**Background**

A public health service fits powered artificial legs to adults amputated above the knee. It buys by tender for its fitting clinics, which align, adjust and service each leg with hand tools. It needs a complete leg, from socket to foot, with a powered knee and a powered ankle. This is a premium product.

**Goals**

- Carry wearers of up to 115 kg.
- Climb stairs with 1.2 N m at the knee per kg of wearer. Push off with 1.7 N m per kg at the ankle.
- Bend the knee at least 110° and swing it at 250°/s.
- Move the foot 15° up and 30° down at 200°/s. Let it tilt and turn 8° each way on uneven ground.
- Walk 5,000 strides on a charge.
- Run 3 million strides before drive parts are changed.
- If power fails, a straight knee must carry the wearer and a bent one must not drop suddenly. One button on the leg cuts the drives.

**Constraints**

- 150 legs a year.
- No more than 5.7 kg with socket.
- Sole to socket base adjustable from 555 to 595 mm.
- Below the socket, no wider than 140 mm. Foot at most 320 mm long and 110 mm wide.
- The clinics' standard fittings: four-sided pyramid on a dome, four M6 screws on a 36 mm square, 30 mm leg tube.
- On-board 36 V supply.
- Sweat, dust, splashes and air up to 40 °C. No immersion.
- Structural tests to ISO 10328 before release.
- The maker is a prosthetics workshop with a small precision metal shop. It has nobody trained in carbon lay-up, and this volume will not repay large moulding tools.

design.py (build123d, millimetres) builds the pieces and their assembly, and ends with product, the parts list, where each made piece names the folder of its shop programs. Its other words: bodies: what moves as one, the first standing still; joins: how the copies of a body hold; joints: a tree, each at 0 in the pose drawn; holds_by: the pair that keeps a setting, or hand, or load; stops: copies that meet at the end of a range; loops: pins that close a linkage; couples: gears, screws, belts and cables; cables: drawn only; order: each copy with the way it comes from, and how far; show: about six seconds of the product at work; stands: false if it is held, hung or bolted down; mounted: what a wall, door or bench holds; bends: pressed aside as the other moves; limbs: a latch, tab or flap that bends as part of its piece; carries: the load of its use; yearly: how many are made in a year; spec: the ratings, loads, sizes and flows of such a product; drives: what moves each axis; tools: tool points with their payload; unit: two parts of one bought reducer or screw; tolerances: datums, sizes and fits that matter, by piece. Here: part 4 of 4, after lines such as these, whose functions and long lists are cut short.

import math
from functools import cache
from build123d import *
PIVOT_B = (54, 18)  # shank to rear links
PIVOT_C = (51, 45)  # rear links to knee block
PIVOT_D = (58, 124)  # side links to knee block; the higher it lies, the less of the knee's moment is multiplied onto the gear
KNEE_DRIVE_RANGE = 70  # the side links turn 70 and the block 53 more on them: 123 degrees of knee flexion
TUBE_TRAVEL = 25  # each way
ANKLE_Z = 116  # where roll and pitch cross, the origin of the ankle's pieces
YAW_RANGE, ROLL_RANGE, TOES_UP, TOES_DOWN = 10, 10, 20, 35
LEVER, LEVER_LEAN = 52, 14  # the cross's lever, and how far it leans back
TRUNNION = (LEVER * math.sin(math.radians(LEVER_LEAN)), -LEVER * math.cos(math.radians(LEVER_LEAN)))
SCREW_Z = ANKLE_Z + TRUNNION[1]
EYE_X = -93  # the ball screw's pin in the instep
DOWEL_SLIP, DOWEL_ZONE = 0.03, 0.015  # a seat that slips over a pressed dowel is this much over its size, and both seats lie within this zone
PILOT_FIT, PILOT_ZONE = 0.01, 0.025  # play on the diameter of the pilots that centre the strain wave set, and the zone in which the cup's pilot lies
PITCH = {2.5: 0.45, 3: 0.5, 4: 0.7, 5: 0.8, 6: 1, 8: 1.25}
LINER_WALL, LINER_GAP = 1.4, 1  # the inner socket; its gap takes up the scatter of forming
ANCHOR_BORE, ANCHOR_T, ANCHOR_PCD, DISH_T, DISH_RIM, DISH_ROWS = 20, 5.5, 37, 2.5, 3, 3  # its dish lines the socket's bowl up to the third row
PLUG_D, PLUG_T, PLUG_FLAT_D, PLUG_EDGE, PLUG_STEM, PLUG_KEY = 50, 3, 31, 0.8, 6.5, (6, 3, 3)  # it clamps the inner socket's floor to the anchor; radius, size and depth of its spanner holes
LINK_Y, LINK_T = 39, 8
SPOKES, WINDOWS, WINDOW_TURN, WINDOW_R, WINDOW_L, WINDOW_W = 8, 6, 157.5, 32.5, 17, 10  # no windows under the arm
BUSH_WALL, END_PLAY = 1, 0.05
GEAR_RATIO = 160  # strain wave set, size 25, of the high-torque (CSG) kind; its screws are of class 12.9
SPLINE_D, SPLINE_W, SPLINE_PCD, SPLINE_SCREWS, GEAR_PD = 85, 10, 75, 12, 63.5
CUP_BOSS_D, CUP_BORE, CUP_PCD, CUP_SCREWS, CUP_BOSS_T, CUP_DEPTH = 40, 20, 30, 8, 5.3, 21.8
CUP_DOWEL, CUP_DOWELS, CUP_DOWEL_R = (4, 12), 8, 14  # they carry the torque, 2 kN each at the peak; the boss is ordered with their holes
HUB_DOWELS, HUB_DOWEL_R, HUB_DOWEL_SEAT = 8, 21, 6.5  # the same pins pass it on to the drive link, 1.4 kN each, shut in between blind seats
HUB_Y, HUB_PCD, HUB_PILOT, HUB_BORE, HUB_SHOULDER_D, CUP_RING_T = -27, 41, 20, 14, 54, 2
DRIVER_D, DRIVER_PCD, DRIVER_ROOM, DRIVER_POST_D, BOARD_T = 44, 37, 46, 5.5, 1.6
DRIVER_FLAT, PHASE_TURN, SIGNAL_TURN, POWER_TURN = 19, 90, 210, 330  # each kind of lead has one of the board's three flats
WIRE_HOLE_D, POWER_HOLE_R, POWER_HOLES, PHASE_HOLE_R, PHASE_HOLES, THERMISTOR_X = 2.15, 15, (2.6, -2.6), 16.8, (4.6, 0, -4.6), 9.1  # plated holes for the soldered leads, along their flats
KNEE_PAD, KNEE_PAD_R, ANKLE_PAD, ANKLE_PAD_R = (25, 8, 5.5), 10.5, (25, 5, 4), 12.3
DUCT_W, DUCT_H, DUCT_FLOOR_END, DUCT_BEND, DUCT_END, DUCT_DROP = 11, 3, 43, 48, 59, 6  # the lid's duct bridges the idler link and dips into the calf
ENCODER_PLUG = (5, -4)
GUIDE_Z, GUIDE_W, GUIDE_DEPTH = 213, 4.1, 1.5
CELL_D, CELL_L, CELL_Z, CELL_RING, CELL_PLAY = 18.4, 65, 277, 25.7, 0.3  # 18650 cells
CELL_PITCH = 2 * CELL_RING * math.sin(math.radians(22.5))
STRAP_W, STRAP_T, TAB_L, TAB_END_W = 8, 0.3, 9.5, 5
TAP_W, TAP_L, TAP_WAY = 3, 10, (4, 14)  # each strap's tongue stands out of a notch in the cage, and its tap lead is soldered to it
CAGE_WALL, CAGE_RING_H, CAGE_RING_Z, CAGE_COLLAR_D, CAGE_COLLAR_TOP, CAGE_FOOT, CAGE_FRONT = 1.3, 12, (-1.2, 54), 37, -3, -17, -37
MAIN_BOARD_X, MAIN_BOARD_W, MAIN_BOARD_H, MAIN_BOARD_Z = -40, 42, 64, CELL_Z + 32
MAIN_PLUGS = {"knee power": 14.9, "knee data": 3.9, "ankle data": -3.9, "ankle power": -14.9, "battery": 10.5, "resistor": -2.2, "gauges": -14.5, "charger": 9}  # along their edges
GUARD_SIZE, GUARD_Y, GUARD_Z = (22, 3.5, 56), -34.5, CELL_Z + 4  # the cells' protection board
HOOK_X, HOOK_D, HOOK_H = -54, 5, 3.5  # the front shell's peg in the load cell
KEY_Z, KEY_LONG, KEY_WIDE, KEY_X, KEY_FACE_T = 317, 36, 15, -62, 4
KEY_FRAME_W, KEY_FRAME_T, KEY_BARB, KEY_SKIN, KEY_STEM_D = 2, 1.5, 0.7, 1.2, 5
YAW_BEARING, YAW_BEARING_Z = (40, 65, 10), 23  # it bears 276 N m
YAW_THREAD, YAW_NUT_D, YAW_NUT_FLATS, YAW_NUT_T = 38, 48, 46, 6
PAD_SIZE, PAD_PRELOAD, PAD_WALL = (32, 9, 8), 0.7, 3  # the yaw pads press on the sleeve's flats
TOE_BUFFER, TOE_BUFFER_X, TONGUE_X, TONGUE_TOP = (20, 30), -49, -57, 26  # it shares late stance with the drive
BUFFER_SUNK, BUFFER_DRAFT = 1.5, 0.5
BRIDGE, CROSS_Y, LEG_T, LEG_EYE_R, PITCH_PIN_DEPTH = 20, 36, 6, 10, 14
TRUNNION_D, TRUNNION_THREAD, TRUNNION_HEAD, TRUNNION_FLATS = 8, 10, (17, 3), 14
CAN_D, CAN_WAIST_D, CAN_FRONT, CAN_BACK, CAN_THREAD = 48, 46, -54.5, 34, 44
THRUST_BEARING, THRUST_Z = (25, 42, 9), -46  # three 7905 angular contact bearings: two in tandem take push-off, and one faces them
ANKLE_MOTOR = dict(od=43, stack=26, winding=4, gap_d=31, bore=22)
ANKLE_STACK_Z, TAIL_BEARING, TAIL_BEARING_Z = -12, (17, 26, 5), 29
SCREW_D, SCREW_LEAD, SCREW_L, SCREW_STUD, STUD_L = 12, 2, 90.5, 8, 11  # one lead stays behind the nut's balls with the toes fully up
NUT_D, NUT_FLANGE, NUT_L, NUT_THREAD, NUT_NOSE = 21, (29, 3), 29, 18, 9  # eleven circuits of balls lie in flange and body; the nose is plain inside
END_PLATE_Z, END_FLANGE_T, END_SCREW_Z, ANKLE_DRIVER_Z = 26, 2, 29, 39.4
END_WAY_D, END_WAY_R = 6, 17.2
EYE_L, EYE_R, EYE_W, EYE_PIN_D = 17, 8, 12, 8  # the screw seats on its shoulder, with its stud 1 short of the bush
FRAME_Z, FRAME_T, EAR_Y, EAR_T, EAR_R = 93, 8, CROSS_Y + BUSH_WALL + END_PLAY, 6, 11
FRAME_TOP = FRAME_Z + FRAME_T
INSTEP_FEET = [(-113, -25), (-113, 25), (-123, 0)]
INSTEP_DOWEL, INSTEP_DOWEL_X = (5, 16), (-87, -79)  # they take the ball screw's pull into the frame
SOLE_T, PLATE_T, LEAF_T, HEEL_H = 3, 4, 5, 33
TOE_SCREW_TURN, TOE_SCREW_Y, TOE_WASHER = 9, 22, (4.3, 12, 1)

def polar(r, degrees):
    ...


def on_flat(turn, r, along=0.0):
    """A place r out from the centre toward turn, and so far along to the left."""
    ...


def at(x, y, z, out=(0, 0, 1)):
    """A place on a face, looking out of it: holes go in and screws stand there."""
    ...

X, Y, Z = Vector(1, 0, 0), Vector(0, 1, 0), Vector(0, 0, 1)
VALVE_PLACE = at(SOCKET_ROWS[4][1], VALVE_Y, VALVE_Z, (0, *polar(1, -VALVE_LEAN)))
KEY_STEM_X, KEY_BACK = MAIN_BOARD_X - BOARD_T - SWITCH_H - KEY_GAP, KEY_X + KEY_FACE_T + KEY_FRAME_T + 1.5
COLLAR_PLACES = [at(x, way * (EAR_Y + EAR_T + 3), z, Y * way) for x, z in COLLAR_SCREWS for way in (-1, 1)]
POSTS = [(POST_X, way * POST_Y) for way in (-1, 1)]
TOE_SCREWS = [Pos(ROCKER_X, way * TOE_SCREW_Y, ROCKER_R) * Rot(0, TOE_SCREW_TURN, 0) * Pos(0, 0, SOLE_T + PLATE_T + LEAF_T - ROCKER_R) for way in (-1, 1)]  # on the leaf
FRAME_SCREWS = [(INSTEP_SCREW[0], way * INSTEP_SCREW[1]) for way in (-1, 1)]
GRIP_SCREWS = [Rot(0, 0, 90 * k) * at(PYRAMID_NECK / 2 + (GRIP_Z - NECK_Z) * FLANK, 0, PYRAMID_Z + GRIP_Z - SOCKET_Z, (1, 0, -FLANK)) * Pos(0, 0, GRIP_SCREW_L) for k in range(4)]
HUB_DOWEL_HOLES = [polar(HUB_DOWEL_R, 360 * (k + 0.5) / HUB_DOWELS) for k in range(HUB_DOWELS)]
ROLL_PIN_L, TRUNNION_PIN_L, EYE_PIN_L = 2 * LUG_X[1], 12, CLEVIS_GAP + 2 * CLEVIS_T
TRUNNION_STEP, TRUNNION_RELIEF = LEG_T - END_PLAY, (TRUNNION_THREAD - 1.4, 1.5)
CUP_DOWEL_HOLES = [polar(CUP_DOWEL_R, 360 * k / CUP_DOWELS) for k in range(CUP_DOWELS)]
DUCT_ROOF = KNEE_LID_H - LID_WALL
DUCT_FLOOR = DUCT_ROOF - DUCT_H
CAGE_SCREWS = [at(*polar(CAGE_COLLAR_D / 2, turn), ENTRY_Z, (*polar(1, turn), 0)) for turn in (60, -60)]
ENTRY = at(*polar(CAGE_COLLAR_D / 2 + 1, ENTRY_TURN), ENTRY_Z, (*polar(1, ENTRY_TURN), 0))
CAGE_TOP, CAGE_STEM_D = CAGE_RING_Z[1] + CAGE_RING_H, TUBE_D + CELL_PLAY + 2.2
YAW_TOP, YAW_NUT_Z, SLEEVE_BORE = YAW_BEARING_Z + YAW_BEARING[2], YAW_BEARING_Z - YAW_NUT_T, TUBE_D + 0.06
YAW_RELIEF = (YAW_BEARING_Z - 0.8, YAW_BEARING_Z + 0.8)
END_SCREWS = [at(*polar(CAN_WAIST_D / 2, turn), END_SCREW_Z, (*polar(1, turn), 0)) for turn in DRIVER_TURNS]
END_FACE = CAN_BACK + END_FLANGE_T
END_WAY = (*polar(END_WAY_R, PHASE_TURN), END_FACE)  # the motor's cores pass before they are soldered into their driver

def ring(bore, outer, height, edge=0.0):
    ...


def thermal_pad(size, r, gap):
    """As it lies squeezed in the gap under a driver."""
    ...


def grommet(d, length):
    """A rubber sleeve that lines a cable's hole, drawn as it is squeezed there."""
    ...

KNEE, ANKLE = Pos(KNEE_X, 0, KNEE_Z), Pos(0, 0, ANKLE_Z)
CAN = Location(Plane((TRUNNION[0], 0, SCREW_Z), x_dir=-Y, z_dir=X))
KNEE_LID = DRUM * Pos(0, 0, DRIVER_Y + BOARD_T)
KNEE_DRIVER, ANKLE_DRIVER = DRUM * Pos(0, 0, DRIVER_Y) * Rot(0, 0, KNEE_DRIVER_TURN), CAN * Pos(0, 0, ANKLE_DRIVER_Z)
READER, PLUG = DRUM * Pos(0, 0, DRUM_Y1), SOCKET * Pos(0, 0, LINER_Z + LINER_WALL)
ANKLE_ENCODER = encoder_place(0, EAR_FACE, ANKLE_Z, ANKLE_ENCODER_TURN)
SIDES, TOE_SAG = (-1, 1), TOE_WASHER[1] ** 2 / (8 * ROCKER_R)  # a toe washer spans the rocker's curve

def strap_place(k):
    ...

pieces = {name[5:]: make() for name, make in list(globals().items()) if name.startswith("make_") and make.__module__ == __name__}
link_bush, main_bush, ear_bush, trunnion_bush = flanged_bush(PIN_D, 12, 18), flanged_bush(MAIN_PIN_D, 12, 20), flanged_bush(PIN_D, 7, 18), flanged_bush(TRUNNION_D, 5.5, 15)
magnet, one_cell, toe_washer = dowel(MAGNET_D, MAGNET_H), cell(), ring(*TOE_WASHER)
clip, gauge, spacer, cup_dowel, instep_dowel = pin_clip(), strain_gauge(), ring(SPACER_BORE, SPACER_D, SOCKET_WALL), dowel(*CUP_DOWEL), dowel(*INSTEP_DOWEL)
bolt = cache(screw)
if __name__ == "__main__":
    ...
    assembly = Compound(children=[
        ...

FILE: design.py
        *[CAN * place * bolt("ISO7380", 3, 6) for place in END_SCREWS],  # End screw
        CAN * Pos(*END_WAY) * grommet(END_WAY_D, END_FACE - END_PLATE_Z),  # Plate grommet-1
        ANKLE_DRIVER * thermal_pad(ANKLE_PAD, ANKLE_PAD_R, ANKLE_DRIVER_Z - END_FACE),  # Ankle thermal pad-1
        ANKLE_DRIVER * Pos(0, 0, BOARD_T) * pieces["actuator_cover"],  # Actuator cover-1
        Pos(EYE_X, 0, SCREW_Z) * pieces["screw_eye"],  # Screw eye-1
        at(EYE_X, -EYE_W / 2, SCREW_Z, Y) * ring(EYE_PIN_D, EYE_PIN_D + 2 * BUSH_WALL, EYE_W, 0.3),  # Eye bush-1
        at(EYE_X, -EYE_PIN_L / 2, SCREW_Z, Y) * pieces["eye_pin"],  # Eye pin-1
        Pos(EYE_X, EYE_PIN_L / 2, SCREW_Z) * Rot(-90, 0, -90) * clip,  # Pin clip-2

        pieces["foot_frame"],  # Foot frame-1
        Pos(TOE_BUFFER_X, 0, FRAME_TOP - BUFFER_SUNK) * pieces["toe_buffer"],  # Toe buffer-1
        *[at(0, way * EAR_Y, ANKLE_Z, -Y * way) * ear_bush for way in SIDES],  # Ear bush
        pieces["instep"],  # Instep-1
        *[Pos(x, y, FRAME_Z + FRAME_T) * bolt("ISO10642", 6, 20) for x, y in FRAME_SCREWS],  # Instep screw
        *[Pos(x, 0, FRAME_TOP - INSTEP_DOWEL[1]) * instep_dowel for x in INSTEP_DOWEL_X],  # Instep dowel
        *[Pos(x, y, HEEL_H + PLATE_T) * pieces["heel_post"] for x, y in POSTS],  # Heel post
        *[Pos(x, y, FRAME_Z + FRAME_T) * bolt("ISO10642", 5, 20) for x, y in POSTS],  # Post screw
        pieces["foot_plate"],  # Foot plate-1
        pieces["forefoot_leaf"],  # Forefoot leaf-1
        *[at(x, y, SOLE_T, -Z) * bolt("ISO10642", 5, 20) for x, y in INSTEP_FEET],  # Plate screw
        *[at(x, y, HEEL_H, -Z) * bolt("ISO7380", 5, 16) for x, y in POSTS],  # Heel screw
        *[place * Pos(0, 0, TOE_SAG) * toe_washer for place in TOE_SCREWS],  # Toe washer
        *[place * Pos(0, 0, TOE_SAG + TOE_WASHER[2]) * bolt("ISO7380", 4, 10) for place in TOE_SCREWS],  # Toe screw
        pieces["sole"],  # Sole-1
        pieces["heel"],  # Heel-1
        pieces["ankle_collar"],  # Ankle collar-1
        *[place * bolt("ISO7380", 3, 8) for place in COLLAR_PLACES],  # Collar screw
    ])


# ================================================================ the product
def copies(name, *numbers):
    return [f"{name}-{k}" for k in numbers]


def upto(name, count):
    return copies(name, *range(1, count + 1))


def one(*names):
    return [f"{name}-1" for name in names]


def rings(name, number=1):
    return [f"{name} inner-{number}", f"{name} outer-{number}"]


def spot(place, *point):
    return list((place * Pos(*point)).position)


def put(what, way=None, travel=40, **more):
    step = {"put": [what] if isinstance(what, str) else what, **more}
    return {**step, "from": list(way), "travel": travel} if way is not None else step


def outward(place):
    return Plane(place).z_dir


def thread(male, d, pitch, z0, z1):
    return {"male": male, "d": d, "pitch": pitch, "from": [0, 0, z0], "to": [0, 0, z1]}


def bought(name, material, finish, grams, **more):
    return {"bought": name, "material": material, "finish": finish, "grams": grams, **more}


def bearing(name, sold_as, inner, outer):
    return {f"{name} {which}": bought(sold_as, "bearing steel", "ground steel", grams) if grams else {"bought": sold_as} for which, grams in (("inner", inner), ("outer", outer))}


def bush(sold_as, grams):
    return bought(sold_as, "mild steel strip with sintered bronze and PTFE lining", "tin-plated steel", grams)


def dowel_seats(places, z):
    return [{"at": [x, y, z], "size": "H7", "position": DOWEL_ZONE, "ra": 0.8} for x, y in places]


ALLOY, BRIGHT, SMOKED, BLACK, WHITE = "aluminium 7075-T6", "aluminium", "grey anodised", "black anodised", "white paint"
MADE = {
    "Socket": ("PP", "black plastic"), "Inner socket": ("LDPE", "black plastic"), "Socket anchor": (ALLOY, BLACK), "Socket connector": ("titanium grade 2", "polished titanium"),
    "Socket plug": ("aluminium 6061-T6", BLACK),
    "Pyramid": ("stainless steel 420", "steel"), "Knee block": (ALLOY, BRIGHT), "Knee cap": ("PA12", WHITE),
    **{name: ("rubber NR", "black rubber") for name in ("Bumper", "Extension pad", "Yaw pad", "Roll buffer", "Toe buffer")},
    "Drive link": (ALLOY, BRIGHT), "Idler link": (ALLOY, BRIGHT), "Rear link": (ALLOY, BRIGHT),
    **{f"{name} pin": ("stainless steel 420", "ground steel") for name in ("Main", "Link", "Roll", "Pitch", "Trunnion", "Eye")},
    "Knee shield": ("aluminium A356", "polished aluminium"), "Knee housing": (ALLOY, SMOKED), "Output hub": (ALLOY, BRIGHT), "Hub spacer": (ALLOY, BRIGHT),
    "Cup ring": ("stainless steel 304", "steel"), "Motor shaft": (ALLOY, BRIGHT), "Bearing plate": (ALLOY, BRIGHT), "Motor housing": (ALLOY, SMOKED), "Knee lid": ("PA12", "grey plastic"),
    "Driver board": ("FR4", "green"), "Encoder board": ("FR4", "black"), "Main board": ("FR4", "green"),
    "Load cell": (ALLOY, BRIGHT), "Leg tube": (ALLOY, SMOKED), "Cell cage": ("PA12", "black plastic"), "Cell strap": ("steel DC01", "nickel"),
    "Pack tab": ("steel DC01", "nickel"), "Cell cover": ("PC V0", "black plastic"),
    "Calf front": ("PA12", WHITE), "Calf back": ("PA12", WHITE), "Power key": ("silicone", "#2c3018 plastic"),
    "Tube sleeve": (ALLOY, BRIGHT), "Yaw nut": (ALLOY, BRIGHT), "Ankle fork": (ALLOY, BLACK), "Yaw flange": (ALLOY, BRIGHT), "Ankle cross": (ALLOY, BLACK),
    "Actuator can": (ALLOY, BLACK), "Rotor shaft": (ALLOY, BRIGHT), "Actuator cap": (ALLOY, BLACK), "End plate": (ALLOY, BLACK),
    "Actuator cover": ("PA12", "black plastic"), "Screw eye": (ALLOY, BRIGHT), "Foot frame": (ALLOY, BRIGHT), "Instep": ("aluminium A356", "polished aluminium"), "Heel post": (ALLOY, BLACK),
    "Foot plate": (ALLOY, BLACK), "Forefoot leaf": (ALLOY, BLACK), "Sole": ("rubber NR", "black rubber"), "Heel": ("rubber NR", "black rubber"), "Ankle collar": ("PA12", WHITE)}
THREADS = {
    "Socket plug": [thread(True, ANCHOR_BORE, 1, -PLUG_STEM, -LINER_WALL)], "Socket anchor": [thread(False, ANCHOR_BORE, 1, 0, ANCHOR_T)],
    "Tube sleeve": [thread(True, YAW_THREAD, 1, YAW_NUT_Z, YAW_RELIEF[0])], "Yaw nut": [thread(False, YAW_THREAD, 1, 0, YAW_NUT_T)],
    "Actuator can": [thread(False, CAN_THREAD, 1, CAN_FRONT, THRUST_Z - 2)], "Actuator cap": [thread(True, CAN_THREAD, 1, CAN_FRONT, THRUST_Z - 2)],
    "Trunnion pin": [thread(True, TRUNNION_THREAD, 1, TRUNNION_RELIEF[1], TRUNNION_STEP)],
    "Ankle cross": [{"male": False, "d": TRUNNION_THREAD, "pitch": 1, "from": [TRUNNION[0], way * CROSS_Y, TRUNNION[1]], "to": [TRUNNION[0], way * (CROSS_Y - TRUNNION_STEP), TRUNNION[1]]} for way in SIDES]}
STANDARD = {
    "Anchor screw": "ISO10642 M5x20", "Alignment screw": "ISO4026 M8x16", "Pyramid screw": "ISO10642 M6x16", "Cover screw": "ISO7380 M4x10", "Pin screw": "ISO7380 M5x12",
    "Shield screw": "ISO7380 M4x16", "Hub screw": "ISO10642 M5x16", "Link set screw": "ISO4026 M4x5", "Cup screw": "ISO4762 M4x16", "Shaft screw": "ISO4762 M4x10",
    "Spline screw": "ISO4762 M4x25", "Driver screw": "ISO4762 M2.5x10", "Encoder screw": "ISO7380 M2.5x8", "Load cell screw": "ISO10642 M5x16", "Cage screw": "ISO7380 M2.5x6",
    "Board screw": "TAPPING 2.2x6.5", "Clamp screw": "ISO4762 M5x20", "Guide screw": "ISO7380 M4x6", "Instep screw": "ISO10642 M6x20", "Post screw": "ISO10642 M5x20",
    "Plate screw": "ISO10642 M5x20", "Heel screw": "ISO7380 M5x16", "Toe screw": "ISO7380 M4x10", "Collar screw": "ISO7380 M3x8", "Jack nut": "ISO4035 M8x1",
    "Calf screw": "TAPPING 2.9x9.5", "End screw": "ISO7380 M3x6", "Tube pin": "ISO2338 4x28", "Flange screw": "ISO4762 M3x12", "Resistor screw": "ISO7380 M3x10",
    "Pitch set screw": "ISO4026 M4x5", "Pin clip": "DIN6799 7", "Plug seal": "ORING 24x2",
    "Encoder magnet": "MAGNET 6x2.5", "Rotor magnet": "MAGNET 14x2.5", "Charging jack": "JACK 5.5x2.1"}
GEAR = "strain wave reducer, high-torque cup component set CSG 25, 160 to 1, 87 N m, 229 N m repeated peak"
KNEE_ENCODER = "absolute magnetic encoder, flat ring 68 x 80 x 2 and sealed reader, 14 bit, air gap 0.2 to 0.8, 3.3 V, PWM"
KNEE_MOTOR_NAME = "frameless torque motor 60 x 14, bore 33, 0.7 N m, 2 N m peak, 36 V 250 W, 4800 rpm, with thermistor"
ANKLE_MOTOR_NAME = "frameless torque motor 43 x 26, bore 22, 0.47 N m, 1.3 N m peak, 36 V 240 W, 7000 rpm, with thermistor"
BALL_SCREW = "ground ball screw and nut 12 x 2, thread 90.5 long, 8.9 kN, long nut of eleven circuits with M18 x 1 nose and a seal that follows the groove"
UNITS = {
    "Circular spline": bought(GEAR, "cast iron", "grey steel", 210), "Flexspline": bought(GEAR, "alloy steel", "bright steel", 84), "Wave generator": bought(GEAR, "bearing steel", "bright steel", 126),
    "Knee stator": bought(KNEE_MOTOR_NAME, "laminated silicon steel, copper", "copper", 185), "Knee rotor": bought(KNEE_MOTOR_NAME, "steel ring with neodymium magnets", "nickel", 55),
    "Knee encoder ring": bought(KNEE_ENCODER, "stainless steel with a magnetised rubber face", "steel", 16), "Knee encoder reader": bought(KNEE_ENCODER, "epoxy", "black plastic", 3),
    "Ankle stator": bought(ANKLE_MOTOR_NAME, "laminated silicon steel, copper", "copper", 148), "Ankle rotor": bought(ANKLE_MOTOR_NAME, "steel ring with neodymium magnets", "nickel", 61),
    "Ball screw": bought(BALL_SCREW, "bearing steel", "bright steel", 73, threads=[thread(True, SCREW_STUD, PITCH[8], 0, -STUD_L)]),
    "Ball nut": bought(BALL_SCREW, "bearing steel", "grey steel", 68, threads=[thread(True, NUT_THREAD, 1, NUT_L, NUT_L + NUT_NOSE)]),
    **bearing("Output bearing", "thin section bearing 50 x 66 x 8, four-point, 5 kN, sealed", 33, 29), **bearing("Idler bearing", "thin section bearing 50 x 65 x 7, radial, 6.1 kN, sealed", 28, 24),
    **bearing("Thrust bearing", "angular contact bearing 7905, 25 x 42 x 9, 25 degrees, 7.45 kN, sealed, matched for sets of three", 19, 23),
    **bearing("Yaw bearing", "crossed roller bearing 40 x 65 x 10, split inner ring, 10.6 kN", 67, 93),
    **bearing("Front bearing", "BEARING 6801", 0, 0), **bearing("Rear bearing", "BEARING 688", 0, 0), **bearing("Tail bearing", "BEARING 6803", 0, 0),
    "Main bush": bush("flanged composite bush 12 x 14 x 12, flange 20", 5), "Pivot bush": bush("flanged composite bush 10 x 12 x 12, flange 18", 4.2),
    "Ear bush": bush("flanged composite bush 10 x 12 x 7, flange 18", 2.9), "Trunnion bush": bush("flanged composite bush 8 x 10 x 5.5, flange 15", 1.9), "Eye bush": bush("wrapped composite bush 8 x 10 x 12", 2.5),
    "Shaft key": bought("round-ended feather key 4 x 4 x 8", "steel C45", "steel", 0.9), "Anchor spacer": bought("spacer sleeve 5.3 x 8 x 4.5", "aluminium", "aluminium", 0.35),
    **{f"{name} dowel": bought(f"hardened dowel pin {d} m6 x {length}, steel, ISO 8734", "steel", "ground steel", grams) for name, (d, length), grams in (("Cup", CUP_DOWEL, 1.2), ("Hub", CUP_DOWEL, 1.2), ("Instep", INSTEP_DOWEL, 2.4))},
    **{f"{name} washer": bought(f"large or penny washer ISO7093 {size}, zinc steel", "steel", "zinc steel", grams)
       for name, size, grams in (("Shaft", "M5, 15 x 1.2", 1.5), ("Toe", "M4, 12 x 1", 0.8))},
    "Bearing clip": bought("single-turn retaining ring for a 67 bore, 3 x 1", "spring steel", "blackened steel", 4.7, flexible=True),
    "Brim trim": bought("soft edge trim, 12 round, for a 7 edge, closed-cell silicone foam", "silicone foam", "black rubber", 26),
    "Jack cap": bought("rubber dust cap, 5.5 stem", "rubber EPDM", "black rubber", 0.3), "Braking resistor": bought("thick-film power resistor TO-247, 10 ohm 100 W", "epoxy", "black plastic", 4),
    "Screw wiper": bought("oiled felt wiper ring 12 x 18 x 3", "felt", "grey felt", 0.2), "Suction valve": bought("one-way socket suction valve in a grooved rubber seat, 16 mm", "silicone", "black rubber", 5),
    "Cell": bought("lithium-ion cell 18650, 3.6 V 3.4 Ah, 10 A and 20 A in pulses, steel can", "steel", "#3f8f5a plastic", 46),
    **{f"{name} grommet": bought(f"cable grommet sleeve {size}", "rubber EPDM", "black rubber", 0.2) for name, size in (("Tube", "12 x 7, slit"), ("Fork", "14 x 6 x 14, oval, slit"), ("Plate", "6 x 10"))},
    **{f"{name} thermal pad": bought(f"thermal gap pad {long} x {wide} x {thick}, 6 W/mK, 35 Shore 00, insulating, adhesive on one side", "silicone", "grey rubber", grams)
       for name, (long, wide, thick), grams in (("Knee", KNEE_PAD, 3.4), ("Ankle", ANKLE_PAD, 1.6))},
    "Strain gauge": bought("foil strain gauge, full bridge, 1 kilohm", "polyimide", "#c98a2c plastic", 0.1),
    "Cell guard": bought("battery protection board, 10 lithium cells, 36 V 20 A, with balancing and thermistor", "FR4", "#1d4f9c plastic", 9)}

GEAR_PIECES = one("Output hub", "Flexspline", "Cup ring") + upto("Cup screw", CUP_SCREWS) + upto("Cup dowel", CUP_DOWELS) + upto("Hub dowel", HUB_DOWELS)
BODIES = {
    "thigh": one("Socket"),
    "side links": one("Drive link", "Idler link", "Main pin", "Knee shield", "Extension pad", "Hub spacer", "Output bearing inner", "Idler bearing outer", "Knee encoder ring")
    + GEAR_PIECES + upto("Pin screw", 2) + upto("Shield screw", 4) + upto("Hub screw", SPOKES),
    "rear links": upto("Rear link", 2) + upto("Link pin", 2) + upto("Link set screw", 4),
    "shank": one("Knee housing", "Output bearing outer", "Circular spline", "Knee stator", "Bearing plate", "Front bearing outer", "Rear bearing outer", "Motor housing", "Idler bearing inner",
                 "Driver board", "Knee lid", "Knee encoder reader", "Load cell", "Leg tube", "Tube pin", "Cell cage", "Cell guard", "Main board", "Charging jack", "Jack nut", "Calf front", "Calf back", "Power key", "Tube grommet")
    + copies("Pivot bush", 3, 4) + copies("Cover screw", 3, 4) + upto("Spline screw", SPLINE_SCREWS) + upto("Driver screw", 3) + upto("Encoder screw", 2) + upto("Load cell screw", 4)
    + upto("Cell", 10) + upto("Cell strap", 9) + upto("Pack tab", 2) + upto("Cell cover", 4) + upto("Cage screw", 2) + upto("Calf screw", 2) + upto("Board screw", 4)
    + upto("Strain gauge", 2) + one("Bumper", "Bearing clip", "Braking resistor", "Resistor screw", "Jack cap", "Knee thermal pad"),
    "knee rotor": one("Motor shaft", "Shaft key", "Shaft washer", "Shaft screw", "Knee rotor", "Wave generator", "Front bearing inner", "Rear bearing inner", "Encoder magnet"),
    "sleeve": one("Tube sleeve", "Guide screw", "Yaw bearing inner", "Yaw nut") + upto("Clamp screw", 2),
    "fork": one("Ankle fork", "Yaw bearing outer", "Yaw flange", "Roll pin", "Pin clip", "Fork grommet") + upto("Yaw pad", 2) + upto("Flange screw", 8),
    "cross": one("Ankle cross") + copies("Pivot bush", 5, 6) + upto("Roll buffer", 4) + upto("Pitch pin", 2) + upto("Pitch set screw", 2) + ["Encoder magnet-2"] + upto("Trunnion pin", 2),
    "actuator": one("Actuator can", "Ankle stator", "Tail bearing outer", "Actuator cap", "Screw wiper", "End plate", "Actuator cover", "Plate grommet", "Ankle thermal pad") + upto("Trunnion bush", 2)
    + ["Driver board-2"] + copies("Driver screw", 4, 5, 6) + upto("End screw", 3) + upto("Thrust bearing outer", 3),
    "ankle rotor": one("Rotor shaft", "Ankle rotor", "Tail bearing inner", "Rotor magnet", "Ball nut") + upto("Thrust bearing inner", 3),
    "ball screw": one("Ball screw", "Screw eye", "Eye bush"),
    "foot": one("Foot frame", "Instep", "Eye pin", "Foot plate", "Forefoot leaf", "Sole", "Heel", "Ankle collar", "Toe buffer") + ["Pin clip-2"] + upto("Instep dowel", 2) + upto("Ear bush", 2) + upto("Instep screw", 2) + upto("Heel post", 2)
    + upto("Post screw", 2) + upto("Plate screw", 3) + upto("Heel screw", 2) + upto("Toe washer", 2) + upto("Toe screw", 2) + upto("Collar screw", 4) + one("Encoder board") + copies("Encoder screw", 3, 4)}

# Bushes, wiper, grommets and the valve's rubber seat are sold oversize for their holes, and the brim's trim grips the rims. Seats with play are bonded with retaining compound.
# Every metal thread has thread locker; only those that a drive or the wearer works at are listed, as glue
HOLDS = {
    "press": {
        "Socket-1": one("Brim trim"), "Knee block-1": upto("Main bush", 2) + upto("Pivot bush", 2),
        "Knee housing-1": copies("Pivot bush", 3, 4) + one("Output bearing outer"), "Output hub-1": one("Output bearing inner") + upto("Cup dowel", CUP_DOWELS) + upto("Hub dowel", HUB_DOWELS),
        "Bearing plate-1": one("Front bearing outer"),
        "Motor shaft-1": one("Front bearing inner", "Rear bearing inner"), "Load cell-1": one("Tube pin"), "Leg tube-1": one("Tube grommet"), "Charging jack-1": one("Jack cap"),
        "Ankle fork-1": one("Roll pin", "Fork grommet"), "Ankle cross-1": copies("Pivot bush", 5, 6) + upto("Pitch pin", 2),
        "Actuator can-1": upto("Trunnion bush", 2), "Rotor shaft-1": one("Tail bearing inner"), "End plate-1": one("Plate grommet"),
        "Actuator cap-1": one("Screw wiper"), "Screw eye-1": one("Eye bush"), "Instep-1": one("Eye pin"), "Foot frame-1": upto("Ear bush", 2) + upto("Instep dowel", 2)},
    "glue": {
        "Knee shield-1": one("Extension pad"), "Knee housing-1": one("Bumper"), "Motor shaft-1": one("Knee rotor", "Encoder magnet"),
        "Idler link-1": one("Idler bearing outer", "Knee encoder ring"), "Motor housing-1": one("Knee stator", "Idler bearing inner", "Rear bearing outer", "Knee thermal pad"),
        "End plate-1": one("Tail bearing outer", "Ankle thermal pad"),
        "Load cell-1": upto("Strain gauge", 2) + one("Leg tube"), "Cell cage-1": upto("Cell", 10) + upto("Cell cover", 4) + one("Cell guard"), "Tube sleeve-1": one("Yaw nut"), "Ankle fork-1": one("Yaw bearing outer"),
        "Yaw flange-1": upto("Yaw pad", 2), "Ankle cross-1": upto("Roll buffer", 4) + upto("Trunnion pin", 2), "Pitch pin-2": ["Encoder magnet-2"], "Actuator can-1": one("Ankle stator", "Actuator cap"),
        "Rotor shaft-1": one("Ankle rotor", "Rotor magnet", "Ball nut"), "Screw eye-1": one("Ball screw"), "Foot frame-1": one("Toe buffer"), "Foot plate-1": one("Sole", "Heel")},
    "weld": {**{f"Cell strap-{k}": copies("Cell", k, k + 1) for k in range(1, 10)}, "Pack tab-1": ["Cell-1"], "Pack tab-2": ["Cell-10"]},
    "snap": {"Knee housing-1": one("Bearing clip"), "Roll pin-1": ["Pin clip-1"], "Eye pin-1": ["Pin clip-2"], "Calf front-1": one("Power key"), "Inner socket-1": one("Suction valve")}}

# Where dowels join two made pieces, each piece's seats are reamed in one set-up on the mill, so that any link fits any hub, and any instep any frame.
INSTEP_DOWELS = [(x, 0) for x in INSTEP_DOWEL_X]
TOLERANCES = {
    "Output hub": {"datums": [[CUP_DOWEL_R, 0, -LINK_Y], [HUB_PILOT / 2 - 0.01, 0, -LINK_Y - LINK_T / 2]],
                   "features": dowel_seats(HUB_DOWEL_HOLES, HUB_DOWEL_SEAT / 2 - LINK_Y) + dowel_seats(CUP_DOWEL_HOLES, HUB_Y - HUB_DOWEL_SEAT / 2)
                   + [{"at": [(CUP_BORE - PILOT_FIT) / 2, 0, HUB_Y + CUP_BOSS_T / 2], "position": PILOT_ZONE}]},
    "Drive link": {"datums": [[CUP_DOWEL_R, 0, 0], [HUB_PILOT / 2, 0, LINK_T / 2]], "features": dowel_seats(HUB_DOWEL_HOLES, HUB_DOWEL_SEAT / 2)},
    "Foot frame": {"features": dowel_seats(INSTEP_DOWELS, FRAME_Z + FRAME_T / 2)},
    "Instep": {"features": dowel_seats(INSTEP_DOWELS, FRAME_Z - FRAME_T / 2)}}

ORDER = [
    {"group": "output", "steps": [
        put("Output hub-1"), put(upto("Hub dowel", HUB_DOWELS), -Y), put(upto("Cup dowel", CUP_DOWELS), Y), put("Flexspline-1", Y), put("Cup ring-1", Y), put(upto("Cup screw", CUP_SCREWS), Y, 50)]},
    {"group": "knee rotor", "steps": [
        put("Motor shaft-1"), put("Knee rotor-1", -Y, 50), put("Encoder magnet-1", Y), put(rings("Rear bearing"), Y), put(rings("Front bearing"), -Y), put("Bearing plate-1", -Y),
        put("Shaft key-1", -Z, 60), put("Wave generator-1", -Y), put("Shaft washer-1", -Y), put("Shaft screw-1", -Y)]},
    {"group": "knee motor", "steps": [put("Motor housing-1"), put("Knee stator-1", -Y), put("@knee rotor", -Y, 60)]},
    {"group": "pylon", "steps": [put("Load cell-1"), put("Strain gauge-1", -X), put("Strain gauge-2", X), put("Leg tube-1", -Z), put("Tube pin-1", Y, 45)]},
    {"group": "knee block", "steps": [
        put("Knee block-1"), put(["Main bush-1", "Pivot bush-1"], -Y), put(["Main bush-2", "Pivot bush-2"], Y), put("Main pin-1", Y, 100)]},
    {"group": "outer rear link", "steps": [
        put("Rear link-1"), put(upto("Link pin", 2), Y), put(upto("Link set screw", 2), X)]},
    {"group": "idler", "steps": [put("Idler link-1"), put(rings("Idler bearing"), -Y), put("Knee encoder ring-1", -Y)]},
    {"group": "shield", "steps": [put("Knee shield-1"), put("Extension pad-1", X)]},
    {"group": "battery", "steps": [
        put("Cell cage-1"), put("Charging jack-1", -X), put("Jack nut-1", path=[[10.8, 0, 0], [0, 0, -30]]), put(upto("Cell", 10), Z, 80), put(copies("Cell strap", 1, 3, 7, 9), -Z),
        put("Cell strap-5", path=[[0, 0, -1.5], [30, 0, 0]]), put(copies("Cell strap", 2, 4, 6, 8) + upto("Pack tab", 2), Z),
        put("Cell cover-1", -Y), put("Cell cover-2", Y), put("Cell cover-3", Z), put("Cell cover-4", Z), put("Cell guard-1", -Y), put("Main board-1", -X), put(upto("Board screw", 4), -X), put("Jack cap-1", -X)]},
    {"group": "calf front", "steps": [put("Calf front-1"), put("Power key-1", -X)]},
    {"group": "ankle rotor", "steps": [
        put("Rotor shaft-1"), put("Ankle rotor-1", X, 70), put("Rotor magnet-1", X), put(rings("Thrust bearing", 3), -X), put(rings("Thrust bearing", 2), -X), put(rings("Thrust bearing"), -X),
        put(one("Ball nut", "Ball screw"), -X, 60)]},
    {"group": "front cap", "steps": [put("Actuator cap-1"), put("Screw wiper-1", -X)]},
    {"group": "end plate", "steps": [put("End plate-1"), put(rings("Tail bearing"), -X), put("Plate grommet-1", X)]},
    {"group": "eye", "steps": [put("Screw eye-1"), put("Eye bush-1", Y)]},
    {"group": "actuator", "steps": [
        put("Actuator can-1"), put("Trunnion bush-1", Y), put("Trunnion bush-2", -Y),
        put("Ankle stator-1", X, 70), put("@ankle rotor", -X, 100), put("@front cap", -X, 70), put("@end plate", X),
        *(put(f"End screw-{k}", outward(CAN * place), 20) for k, place in enumerate(END_SCREWS, 1)), put("Ankle thermal pad-1", X), put("Driver board-2", X), put("Actuator cover-1", X),
        put(copies("Driver screw", 4, 5, 6), X), put("@eye", -X)]},
    {"group": "frame", "steps": [put("Foot frame-1"), put("Ear bush-1", Y, 20), put("Ear bush-2", -Y, 20), put("Toe buffer-1", Z)]},
    {"group": "cross", "steps": [
        put("Ankle cross-1"), put("Pivot bush-5", -X), put("Pivot bush-6", X), put(upto("Roll buffer", 4), Z), put("@frame", -Z, 100), put("Pitch pin-1", -Y), put("Pitch pin-2", Y),
        put(upto("Pitch set screw", 2), Z), put("Encoder magnet-2", Y), put("Encoder board-1", Y), put(copies("Encoder screw", 3, 4), Y)]},
    {"group": "sleeve", "steps": [put("Tube sleeve-1"), put(rings("Yaw bearing"), -Z), put("Yaw nut-1", -Z)]},
    {"group": "foot plate", "steps": [put("Foot plate-1"), put("Forefoot leaf-1", Z), put(upto("Toe washer", 2), Z), put(upto("Toe screw", 2), outward(TOE_SCREWS[0]))]},
    {"group": "ankle", "steps": [
        put("Ankle fork-1"), put("Fork grommet-1", X), put("@sleeve", Z), put("Yaw flange-1", Z, 100), put(upto("Flange screw", 8), Z, 100), put(upto("Clamp screw", 2), -Y),
        *(put(f"Yaw pad-{k}", path=[[0, 0, PAD_SIZE[2] + 0.5], [0, 30 * way, 0]]) for k, way in enumerate(SIDES, 1)),
        put("@cross", -Z), put("Roll pin-1", X, 80), put("Pin clip-1", -Z, 90), put("@actuator", -Z, 60), put("Trunnion pin-1", -Y), put("Trunnion pin-2", Y),
        put("Instep-1", -X, 60), put(upto("Instep dowel", 2), Z), put(upto("Instep screw", 2), Z), put("Eye pin-1", -Y, 60), put("Pin clip-2", -Z, 70),
        put(upto("Heel post", 2), -Z), put(upto("Post screw", 2), Z), put("@foot plate", -Z), put(upto("Plate screw", 3) + upto("Heel screw", 2), -Z), put(one("Sole", "Heel"), -Z),
        put("Ankle collar-1", Z, 140), put(copies("Collar screw", 1, 3), -Y), put(copies("Collar screw", 2, 4), Y)]},
    {"group": "plug", "steps": [put("Socket plug-1"), put("Plug seal-1", -Z)]},
    {"group": "socket", "steps": [
        put("Socket connector-1"), put("Socket-1", Z), put(upto("Anchor spacer", 4), Z, 260), put("Socket anchor-1", Z, 260), put(upto("Anchor screw", 4), Z, 270),
        put("Inner socket-1", Z, 260), put("@plug", Z, 260), put("Suction valve-1", outward(VALVE_PLACE)), put("Brim trim-1", Z)]},

    put("Knee housing-1"), put("Pivot bush-3", -Y), put("Pivot bush-4", Y), put("Bumper-1", -X, 60), put("Braking resistor-1", -Y), put("Resistor screw-1", -Y),
    put(rings("Output bearing"), Y, 90), put("Bearing clip-1", Y, 80), put("@output", Y, 90), put("Circular spline-1", Y, 60), put("@knee motor", Y, 60),
    put(upto("Spline screw", SPLINE_SCREWS), Y, 70), put("@pylon", -Z), put(upto("Load cell screw", 4), -Z),
    put("@outer rear link", -Y, 80), put("@knee block", Y, 100), put("Rear link-2", Y, 40), put(copies("Link set screw", 3, 4), X),
    put("Knee encoder reader-1", Y), put(upto("Encoder screw", 2), Y), put("Hub spacer-1", -Y), put("Drive link-1", -Y), put(upto("Hub screw", SPOKES), -Y), put("Pin screw-1", -Y),
    put("@shield", -X, 60), put(copies("Shield screw", 1, 2), -Y), put("@idler", Y), put("Pin screw-2", Y), put(copies("Shield screw", 3, 4), Y), put("Knee thermal pad-1", Y),
    put("Driver board-1", Y), put("Knee lid-1", Y), put(upto("Driver screw", 3), Y), put("Pyramid-1", Z), put(upto("Pyramid screw", 4), Z), put("Knee cap-1", Z, 100), put(upto("Cover screw", 2), Z),
    put("@battery", -Z, 180), put("Tube grommet-1", outward(ENTRY), 20),
    *(put(f"Cage screw-{k}", outward(place), 20) for k, place in enumerate(CAGE_SCREWS, 1)), put("@ankle", -Z, 70), put("Guide screw-1", Y),
    put("Calf back-1", X, 80), put(copies("Cover screw", 3, 4) + ["Calf screw-2"], X), put("@calf front", path=[[0, 0, -HOOK_H - 0.5], [-70, 0, 0]]), put("Calf screw-1", -X),
    put("@socket", Z), *(put(f"Alignment screw-{k}", outward(place), 17) for k, place in enumerate(GRIP_SCREWS, 1))]


def lead(d, finish, **legs):
    """A cable through points on one body after another; at each point it runs as the arc through its neighbours does."""
    route = [(body, Vector(point)) for body, points in legs.items() for point in points]
    chords = [b - a for (_, a), (_, b) in zip(route, route[1:])]
    ways = [chords[0], *(a / a.length ** 2 + b / b.length ** 2 for a, b in zip(chords, chords[1:])), chords[-1]]
    return {"d": d, "finish": finish, "through": [[body, list(point), list(way.normalized())] for (body, point), way in zip(route, ways)]}


def coil(radius, turn, rise=0.0):
    """The spare length in the leg tube, which lets it telescope and the ankle yaw."""
    return [(*polar(radius, turn + 45 * k), 250 + rise - 4 * k) for k in range(17)]


def duct(lane, *beyond):
    """Up out of the calf and along one lane of the knee lid's duct, and on to places over the driver."""
    middle = (DUCT_FLOOR + DUCT_ROOF) / 2
    run = [(lane, r, middle - drop) for r, drop in ((DUCT_END, 7.6), (53, 3.6), (DUCT_BEND - 1, 0.6), (DUCT_FLOOR_END - 1, 0), (38, 0), (27, 0), (23, 0))]
    return [spot(KNEE_LID, *point) for point in (*run, *beyond)]


def tap(k, lane, *via):
    """From a strap's tongue over the pack's cover, where it is taped down, to the balancing plug at the guard's nearer end."""
    top, cover, end = (True, CELL_Z + CAGE_TOP, GUARD_Z + GUARD_SIZE[2]) if k % 2 else (False, CELL_Z + CAGE_RING_Z[0], GUARD_Z)
    way, y = 1 if top else -1, GUARD_Y - GUARD_SIZE[1] / 2
    start = spot(strap_place(k), CELL_PITCH / 2, TAP_L - 0.5, STRAP_T * top + way * TAP_D / 2)
    over = [*via, (lane, GUARD_Y + 0.3)] if via else []
    return lead(TAP_D, GREY, shank=[start, *((*place, cover + way * 1.25) for place in over), (lane, y - 0.3 * bool(via), cover - (1 if via else 2) * way), (lane, y, end)])


def ankle_power(way, *start):
    """One of the ankle's two supply cores, side by side down the tube and through the fork to their holes in the driver."""
    off, along = way * (POWER_D + 0.3) / 2, way * POWER_HOLES[0]
    end = [spot(ANKLE_DRIVER, *on_flat(POWER_TURN, r, side), z) for r, side, z in ((26.5, off + 0.9, -1.8), (22.5, off, -1.8), (17.5, along, -1.8), (POWER_HOLE_R, along, -POWER_D / 2))]
    return lead(POWER_D, RED if way > 0 else DARK_LEAD, shank=[*pole("ankle power", way), *start, (-25, 21, 267 + off), (-12, 13, 267.5 + off), (-6, 1, 264 + off), (-3, -6, 256.5 + 1.5 * off), *coil(7, 300, 1.3 * off)],
                sleeve=[(5 - off / 2, -1 + off / 2, 179 + off), (3 - off, 2 - off / 2, 168), (-1, 2.5 - off, 155), (-3, 2.5 - off, 141)],
                fork=[(8, 2.5 - off, 128.3), (20, 2.5 - off, 128), (34, 2.5 - off, 128), (46, 6 - off, 126), (53, 9 - off, 115), (54, -1 - off / 2, 104 + off)],
                actuator=[(52, -17 - off / 2, 95 + off), (50.6, -24.5 - off, 86.5), *end])


def plug(name, way, *reaches, height=1.7):
    """Points straight out from one of the main board's side sockets."""
    return [(MAIN_BOARD_X - BOARD_T - height, way * (MAIN_BOARD_W / 2 + reach), MAIN_BOARD_Z + MAIN_PLUGS[name]) for reach in reaches]


def pole(name, way):
    """Out of the plus (1) or minus (-1) pole of a drive's XT30 plug."""
    return [(x, y, z + way * 2.5) for x, y, z in plug(name, 1, -4, 3, height=2.6)]


# The drives' supply and phase cores are thin-walled PTFE of 1.5 mm2, and the battery's are 2.5 mm2.
BATTERY_D, MOTOR_D, POWER_D, DATA_D, SENSOR_D, TAP_D = 2.6, 4.4, 2, 2.2, 1.4, 0.9
RED, GREY, DARK_LEAD, YELLOW = "#a82018 plastic", "grey plastic", "black plastic", "#d8a020 plastic"
# Supply and phase cores are soldered into their driver; all other ends at a board are keyed plugs. A signal lead's loose cores, which turn round to the driver's plug, are left out
CABLES = [
    lead(BATTERY_D, RED, shank=[(-35.5, 9.8, 343.6), (-42.5, 1, 344), (-44, -20, 343.6), (-44.5, -30, 340), (-44.5, -33, 330), (-44.2, -27, 323), (-44, -17, 322)]),  # battery plus
    lead(BATTERY_D, DARK_LEAD, shank=[(-35.5, -9.8, 343.6), (-38.5, -17, 344.8), (-38, -29, 345.2), (-29, -39, 345.2), (-15, -41, 344.5), (-5, -40, 338), (-3, -39.4, 330)]),  # battery minus, to the guard
    lead(BATTERY_D, DARK_LEAD, shank=[(-7, -39.4, 317), (-12, -39.8, 317), (-26, -41, 317), (-39, -36, 317), (-44, -26, 317), (-44, -17, 317)]),  # guard to main board
    lead(2, DARK_LEAD, shank=[(-25, -4, 268), (-26, -11, 266), (-33, -17, 263), (-41, -15, 264), (-43.7, -9.6, 271), (-43.7, -9, 277)]),  # charging jack
    lead(1, YELLOW, shank=[(-15.7, 0, 341), (-15.7, -2, 344.6), (-16, -10, 345.6), (-21, -24, 346), (-35, -29, 349), (-48, -29, 346), (-51, -29, 330), (-47, -30, 302), *plug("gauges", -1, 3, 0, height=2.6)]),  # front gauge
    lead(1, YELLOW, shank=[(15.7, 0, 341), (15.7, -2, 344.6), (13, -12, 345.6), (0, -22, 345.8), (-19, -28, 347), (-35, -31, 349), (-48, -31, 346), (-50.5, -31, 330), (-46, -32, 302),
                           *plug("gauges", -1, 3, 0, height=1.4)]),  # rear gauge
    lead(DATA_D, DARK_LEAD, shank=[(9.3, -23.4, 363), (2, -24, 362), (-14, -24, 353), (-34, -25, 351), (-46, -26, 346), (-48.5, -28.5, 330), (-45, -30, 311.5), *plug("resistor", -1, 1, 0)]),  # braking resistor
    lead(POWER_D, RED, shank=[*pole("knee power", 1), (-42.5, 33.5, 327), (-35, 39.3, 328.6), (-27.3, 41.8, 333), *duct(-4.1, (-3.4, 17.6, 3.6), (-POWER_HOLES[0], POWER_HOLE_R, 0))]),  # knee plus
    lead(POWER_D, DARK_LEAD, shank=[*pole("knee power", -1), (-42.5, 33.5, 322.5), (-34, 39.6, 325.5), (-25, 41.8, 331), *duct(-1.6, (0.4, 17.8, 3.4), (-POWER_HOLES[1], POWER_HOLE_R, 0))]),  # knee minus
    lead(DATA_D, GREY, shank=[*plug("knee data", 1, 0, 3), (-41.5, 33.5, 315.5), (-33, 40, 321), (-22.5, 41.8, 329.5), *duct(1.2, (4.6, 16.8, 4.9), (8.5, 6, 4.7), (12, -10.5, 3))]),  # knee data
    lead(SENSOR_D, GREY, shank=[*(spot(READER, 41, y, 1) for y in (7, 10)), *(spot(READER, *polar(r, turn), 0.9) for r, turn in ((44, 28), (45, 45))),  # it is bonded to the drum's rim
                                (3.5, 36, 355), (-1.5, 39.5, 341), (-8.5, 41, 334), (-14.5, 42, 336), *duct(3.9, (7, 17.6, 4.9), (11, 7, 4.7), (15.5, -4.5, 2.6))]),  # knee encoder
    *(lead(d, YELLOW, shank=[spot(KNEE_DRIVER, *on_flat(PHASE_TURN, r, share * along), z) for r, share, z in ((21.6, inner, -9.4), (18.6, inner, -8.4), (PHASE_HOLE_R - back, inner, -5), (PHASE_HOLE_R, 1, 0))])
      for d, along, inner, back in [*((POWER_D, along, 0.5, 0) for along in PHASE_HOLES), *((TAP_D, way * THERMISTOR_X, 0.42, 0.5) for way in SIDES)]),  # knee motor and its thermistor
    ankle_power(1, (-43.6, 31.5, 294), (-42, 33, 285), (-40.9, 31, 275.3), (-35, 26.5, 270.5)),
    ankle_power(-1, (-43.8, 29, 288.5), (-42.8, 29.6, 281), (-40.6, 28.2, 273), (-35, 25.5, 267.8)),
    lead(DATA_D, GREY, shank=[*plug("ankle data", 1, 0, 2), (-45.5, 31, 298), (-46, 28, 280), (-39, 26, 267.5), (-26, 27, 263.5), (-14, 23, 267), (-7, 14, 268), (-2, 8, 261), *coil(7, 140)], sleeve=[(-4, -1, 170), (-4, -2.5, 141)],
         fork=[(8, -2.5, 128.3), (20, -2.5, 128), (34, -2.5, 128), (43, -8, 125), (46.5, -12, 114.5), (46, -3, 103.5)],
         actuator=[(48, 16, 95), (50, 22.2, 83), spot(ANKLE_DRIVER, *on_flat(SIGNAL_TURN, DRIVER_FLAT + 0.5, -1.2), -2.2)]),  # ankle data
    lead(SENSOR_D, GREY, foot=[*(spot(ANKLE_ENCODER, ENCODER_PLUG[0], y, -0.9) for y in (-6.5, -8.5)), (-3, 46, 129.5), (10, 45, 126), (25, 42, 119), (40, 30, 113)],
         actuator=[(50, 20, 99), (52, 22.6, 82), spot(ANKLE_DRIVER, *on_flat(SIGNAL_TURN, DRIVER_FLAT + 0.5, 0.3), -0.9)]),  # ankle encoder
    lead(MOTOR_D, YELLOW, actuator=[spot(CAN, *END_WAY[:2], z) for z in (ANKLE_STACK_Z + ANKLE_MOTOR["stack"] + ANKLE_MOTOR["winding"], END_PLATE_Z, END_FACE + 1)]),  # ankle motor and its thermistor
    tap(0, -6, (-32.6, 15.6), (-29.5, 12), (-25, 3), (-19, -16), (-7.5, -29)), tap(2, -3.5, (-1.3, 30.4), (-4, 27), (-15, 17), (-21.5, 0), (-16, -16), (-5, -29)), tap(4, 6, (31.6, -2.4), (30, -6), (22, -19), (8, -29)),
    tap(6, 0), tap(8, -8.5, (-32.4, -17.6), (-28, -19), (-19, -24), (-10.5, -30)),  # the cells' junctions underneath
    tap(1, 2, (-14, 35), (-9, 33.5), (5, 28), (20, 15), (24, 0), (19, -16), (4, -29)), tap(3, 5, (25, 21), (27, 16), (28.5, 0), (22, -18), (7, -29)), tap(5, 8, (21, -25), (16, -27), (10.5, -30)), tap(7, -9),  # those on top
    lead(TAP_D, RED, shank=[(-35, 12.2, 342.8), (-33, 13.4, 344.4), (-28.5, 11, 344.2), (-26, 0, 344.2), (-21, -15, 344.2), (-12, -22, 344.1), (-6, -29, 344.1), (-5, -34.2, 344.2), (-5, -36.5, 342),
                            (-5, -36.2, 337)]),  # the pack's plus
    lead(TAP_D, DARK_LEAD, shank=[(11, -36.2, 309), (14, -35.5, 309), (15, -32, 309)])]  # the guard's thermistor, bonded to a cell

ANKLE_RATIO = 2 * math.pi * LEVER * math.cos(math.radians(LEVER_LEAN + 10)) / SCREW_LEAD  # 149 at push-off, with the toes 10 degrees up
ANKLE_AT = [0, 0, ANKLE_Z]
product = {
    "name": "Powered prosthetic leg with four-bar knee and three-axis ankle",
    "yearly": 150,
    "pieces": {
        **{name: {"folder": name.lower().replace(" ", "_"), "material": material, "finish": finish, **({"threads": THREADS[name]} if name in THREADS else {})} for name, (material, finish) in MADE.items()},
        **{name: {"bought": size} for name, size in STANDARD.items()}, **UNITS},
    "bodies": BODIES,
    "joins": [[part, holder, how] for how, holders in HOLDS.items() for holder, parts in holders.items() for part in parts],
    "joints": [
        {"name": "knee upper pivot", "type": "hinge", "on": "thigh", "moves": "side links", "at": spot(KNEE, PIVOT_D[0], 0, PIVOT_D[1]), "axis": [0, -1, 0]},
        {"name": "knee", "type": "hinge", "on": "side links", "moves": "shank", "at": spot(KNEE, 0, 0, 0), "axis": [0, -1, 0], "range": [0, KNEE_DRIVE_RANGE]},
        {"name": "knee rear pivot", "type": "hinge", "on": "thigh", "moves": "rear links", "at": spot(KNEE, PIVOT_C[0], 0, PIVOT_C[1]), "axis": [0, -1, 0]},
        {"name": "knee motor", "type": "hinge", "on": "shank", "moves": "knee rotor", "at": spot(KNEE, 0, 0, 0), "axis": [0, -1, 0]},
        {"name": "tube length", "type": "slide", "on": "shank", "moves": "sleeve", "at": [0, 0, GUIDE_Z], "axis": [0, 0, -1], "range": [-TUBE_TRAVEL, TUBE_TRAVEL], "holds_by": one("Tube sleeve", "Leg tube")},
        {"name": "ankle yaw", "type": "hinge", "on": "sleeve", "moves": "fork", "at": spot(ANKLE, 0, 0, YAW_BEARING_Z), "axis": [0, 0, 1], "range": [-YAW_RANGE, YAW_RANGE], "holds_by": one("Yaw pad", "Tube sleeve")},
        {"name": "ankle roll", "type": "hinge", "on": "fork", "moves": "cross", "at": ANKLE_AT, "axis": [1, 0, 0], "range": [-ROLL_RANGE, ROLL_RANGE], "holds_by": one("Roll buffer", "Ankle fork")},
        {"name": "ankle pitch", "type": "hinge", "on": "cross", "moves": "foot", "at": ANKLE_AT, "axis": [0, 1, 0], "range": [-TOES_DOWN, TOES_UP]},
        {"name": "actuator swing", "type": "hinge", "on": "cross", "moves": "actuator", "at": spot(CAN, 0, 0, 0), "axis": [0, 1, 0]},
        {"name": "screw stroke", "type": "slide", "on": "actuator", "moves": "ball screw", "at": spot(CAN, 0, 0, THRUST_Z), "axis": [-1, 0, 0], "range": [-32, 17]},
        {"name": "ankle motor", "type": "hinge", "on": "actuator", "moves": "ankle rotor", "at": spot(CAN, 0, 0, 0), "axis": [1, 0, 0]}],
    "loops": [
        {"between": ["rear links", "shank"], "at": spot(KNEE, PIVOT_B[0], 0, PIVOT_B[1]), "axis": [0, 1, 0]},
        {"between": ["ball screw", "foot"], "at": [EYE_X, 0, SCREW_Z], "axis": [0, 1, 0]}],
    "couples": [
        {"follows": "knee motor", "drive": "knee", "ratio": GEAR_RATIO, "between": one("Wave generator", "Flexspline"), "unit": True},
        {"follows": "ankle motor", "drive": "screw stroke", "ratio": 360 / SCREW_LEAD, "between": one("Ball nut", "Ball screw"), "unit": True}],
    "stops": [{"joint": joint, "at": end, "between": one(*pair)} for joint, ends, pair in (
        ("knee", [0], ("Extension pad", "Knee block")), ("knee", [KNEE_DRIVE_RANGE], ("Bumper", "Knee shield")), ("tube length", [-TUBE_TRAVEL, TUBE_TRAVEL], ("Guide screw", "Leg tube")),
        ("ankle yaw", [-YAW_RANGE, YAW_RANGE], ("Tube sleeve", "Yaw flange")), ("ankle roll", [-ROLL_RANGE, ROLL_RANGE], ("Ankle fork", "Ankle cross")),
        ("ankle pitch", [-TOES_DOWN, TOES_UP], ("Ankle cross", "Foot frame"))) for end in ends],
    "bends": [*([pad, "Tube sleeve-1"] for pad in upto("Yaw pad", 2)), *([rubber, head] for rubber in upto("Roll buffer", 4) for head in one("Ankle fork", "Yaw nut")), one("Toe buffer", "Ankle fork")],
    "limbs": [{"name": "power key", "of": "Power key-1", "box": [[KEY_X - 1, -4, KEY_Z - 12], [KEY_STEM_X + 1, 4, KEY_Z + 12]],
               "at": [KEY_X + KEY_SKIN / 2, 0, KEY_Z + 13], "axis": [0, -1, 0], "range": [0, 4.5]}],  # its skin bows straight in by 1 mm
    "drives": [
        {"joint": "knee", "by": one("Knee stator", "Knee rotor"), "rated": round(0.7 * 0.72 * GEAR_RATIO), "peak": 229, "speed": 180, "brake": False},
        {"joint": "ankle pitch", "by": one("Ankle stator", "Ankle rotor"), "rated": round(0.47 * 0.9 * ANKLE_RATIO), "peak": round(1.3 * 0.9 * ANKLE_RATIO), "speed": 250, "brake": False}],
    "tools": [{"on": "Foot plate-1", "at": [-70, 0, 0], "payload_kg": 1}],  # a shoe; the wearer's weight is under "carries"
    "stands": False, "mounted": one("Socket"),  # it is worn
    "carries": [{"on": one("Sole", "Heel"), "newtons": 1130, "way": [0, 0, 1]}],  # a wearer of 115 kg
    # Supply: ten 18650 cells in series, 36 V, 3.4 Ah, 122 Wh, 20 A through the cell guard, which has a tap on each junction, and a 30 A fuse. The 41 V charger stops short of full, so they can take braking current.
    # Drive rail: 36 V, 20 A through a high-side switch, which the controller shares out, then a 20 A fuse and an XT30 plug for each drive. Above 43.5 V a chopper sends 4.3 A into the braking resistor, as on a stair
    #   with the guard open; the suppressor takes only spikes. The power key is the stop button: held for two seconds it drops a latch that opens the switch without the controller.
    # Standby: 5 V, 50 mA, always on, for that latch, the chopper's comparator and the drivers' dampers. Logic: 3.3 V, 0.2 A for controller, inertial unit, buzzer and both gauges' amplifiers.
    # Knee and ankle: one driver board each, 12 A and 30 A peak in the phases (the knee's peak takes 28 A, the ankle's 26), on two supply cores and an RS-485 lead. It reads the rotor's magnet, the winding's thermistor and the
    #   joint's encoder. There are no brakes: unless a running driver holds them off, transistors short the phases, so that a dead joint yields slowly.
    "cables": CABLES,
    "order": ORDER,
    "tolerances": TOLERANCES,
    "show": [
        {"move": {"knee": 6, "ankle pitch": 12}, "seconds": 0.6},
        {"move": {"knee": 19, "ankle pitch": -22}, "seconds": 0.6},
        {"move": {"knee": 33, "ankle pitch": 5}, "seconds": 0.6},
        {"move": {"knee": 0, "ankle pitch": 0}, "seconds": 0.7},
        {"move": {"knee": KNEE_DRIVE_RANGE, "ankle pitch": -TOES_DOWN}, "seconds": 1.3},
        {"move": {"knee": 25, "ankle pitch": TOES_UP, "ankle roll": ROLL_RANGE, "ankle yaw": YAW_RANGE}, "seconds": 1},
        {"move": {"knee": 15, "ankle pitch": 0, "ankle roll": -ROLL_RANGE, "ankle yaw": -YAW_RANGE}, "seconds": 0.6},
        {"move": {"knee": 0, "ankle roll": 0, "ankle yaw": 0}, "seconds": 0.6}],
    "spec": {"grams": 5700, "volts": 36},
}
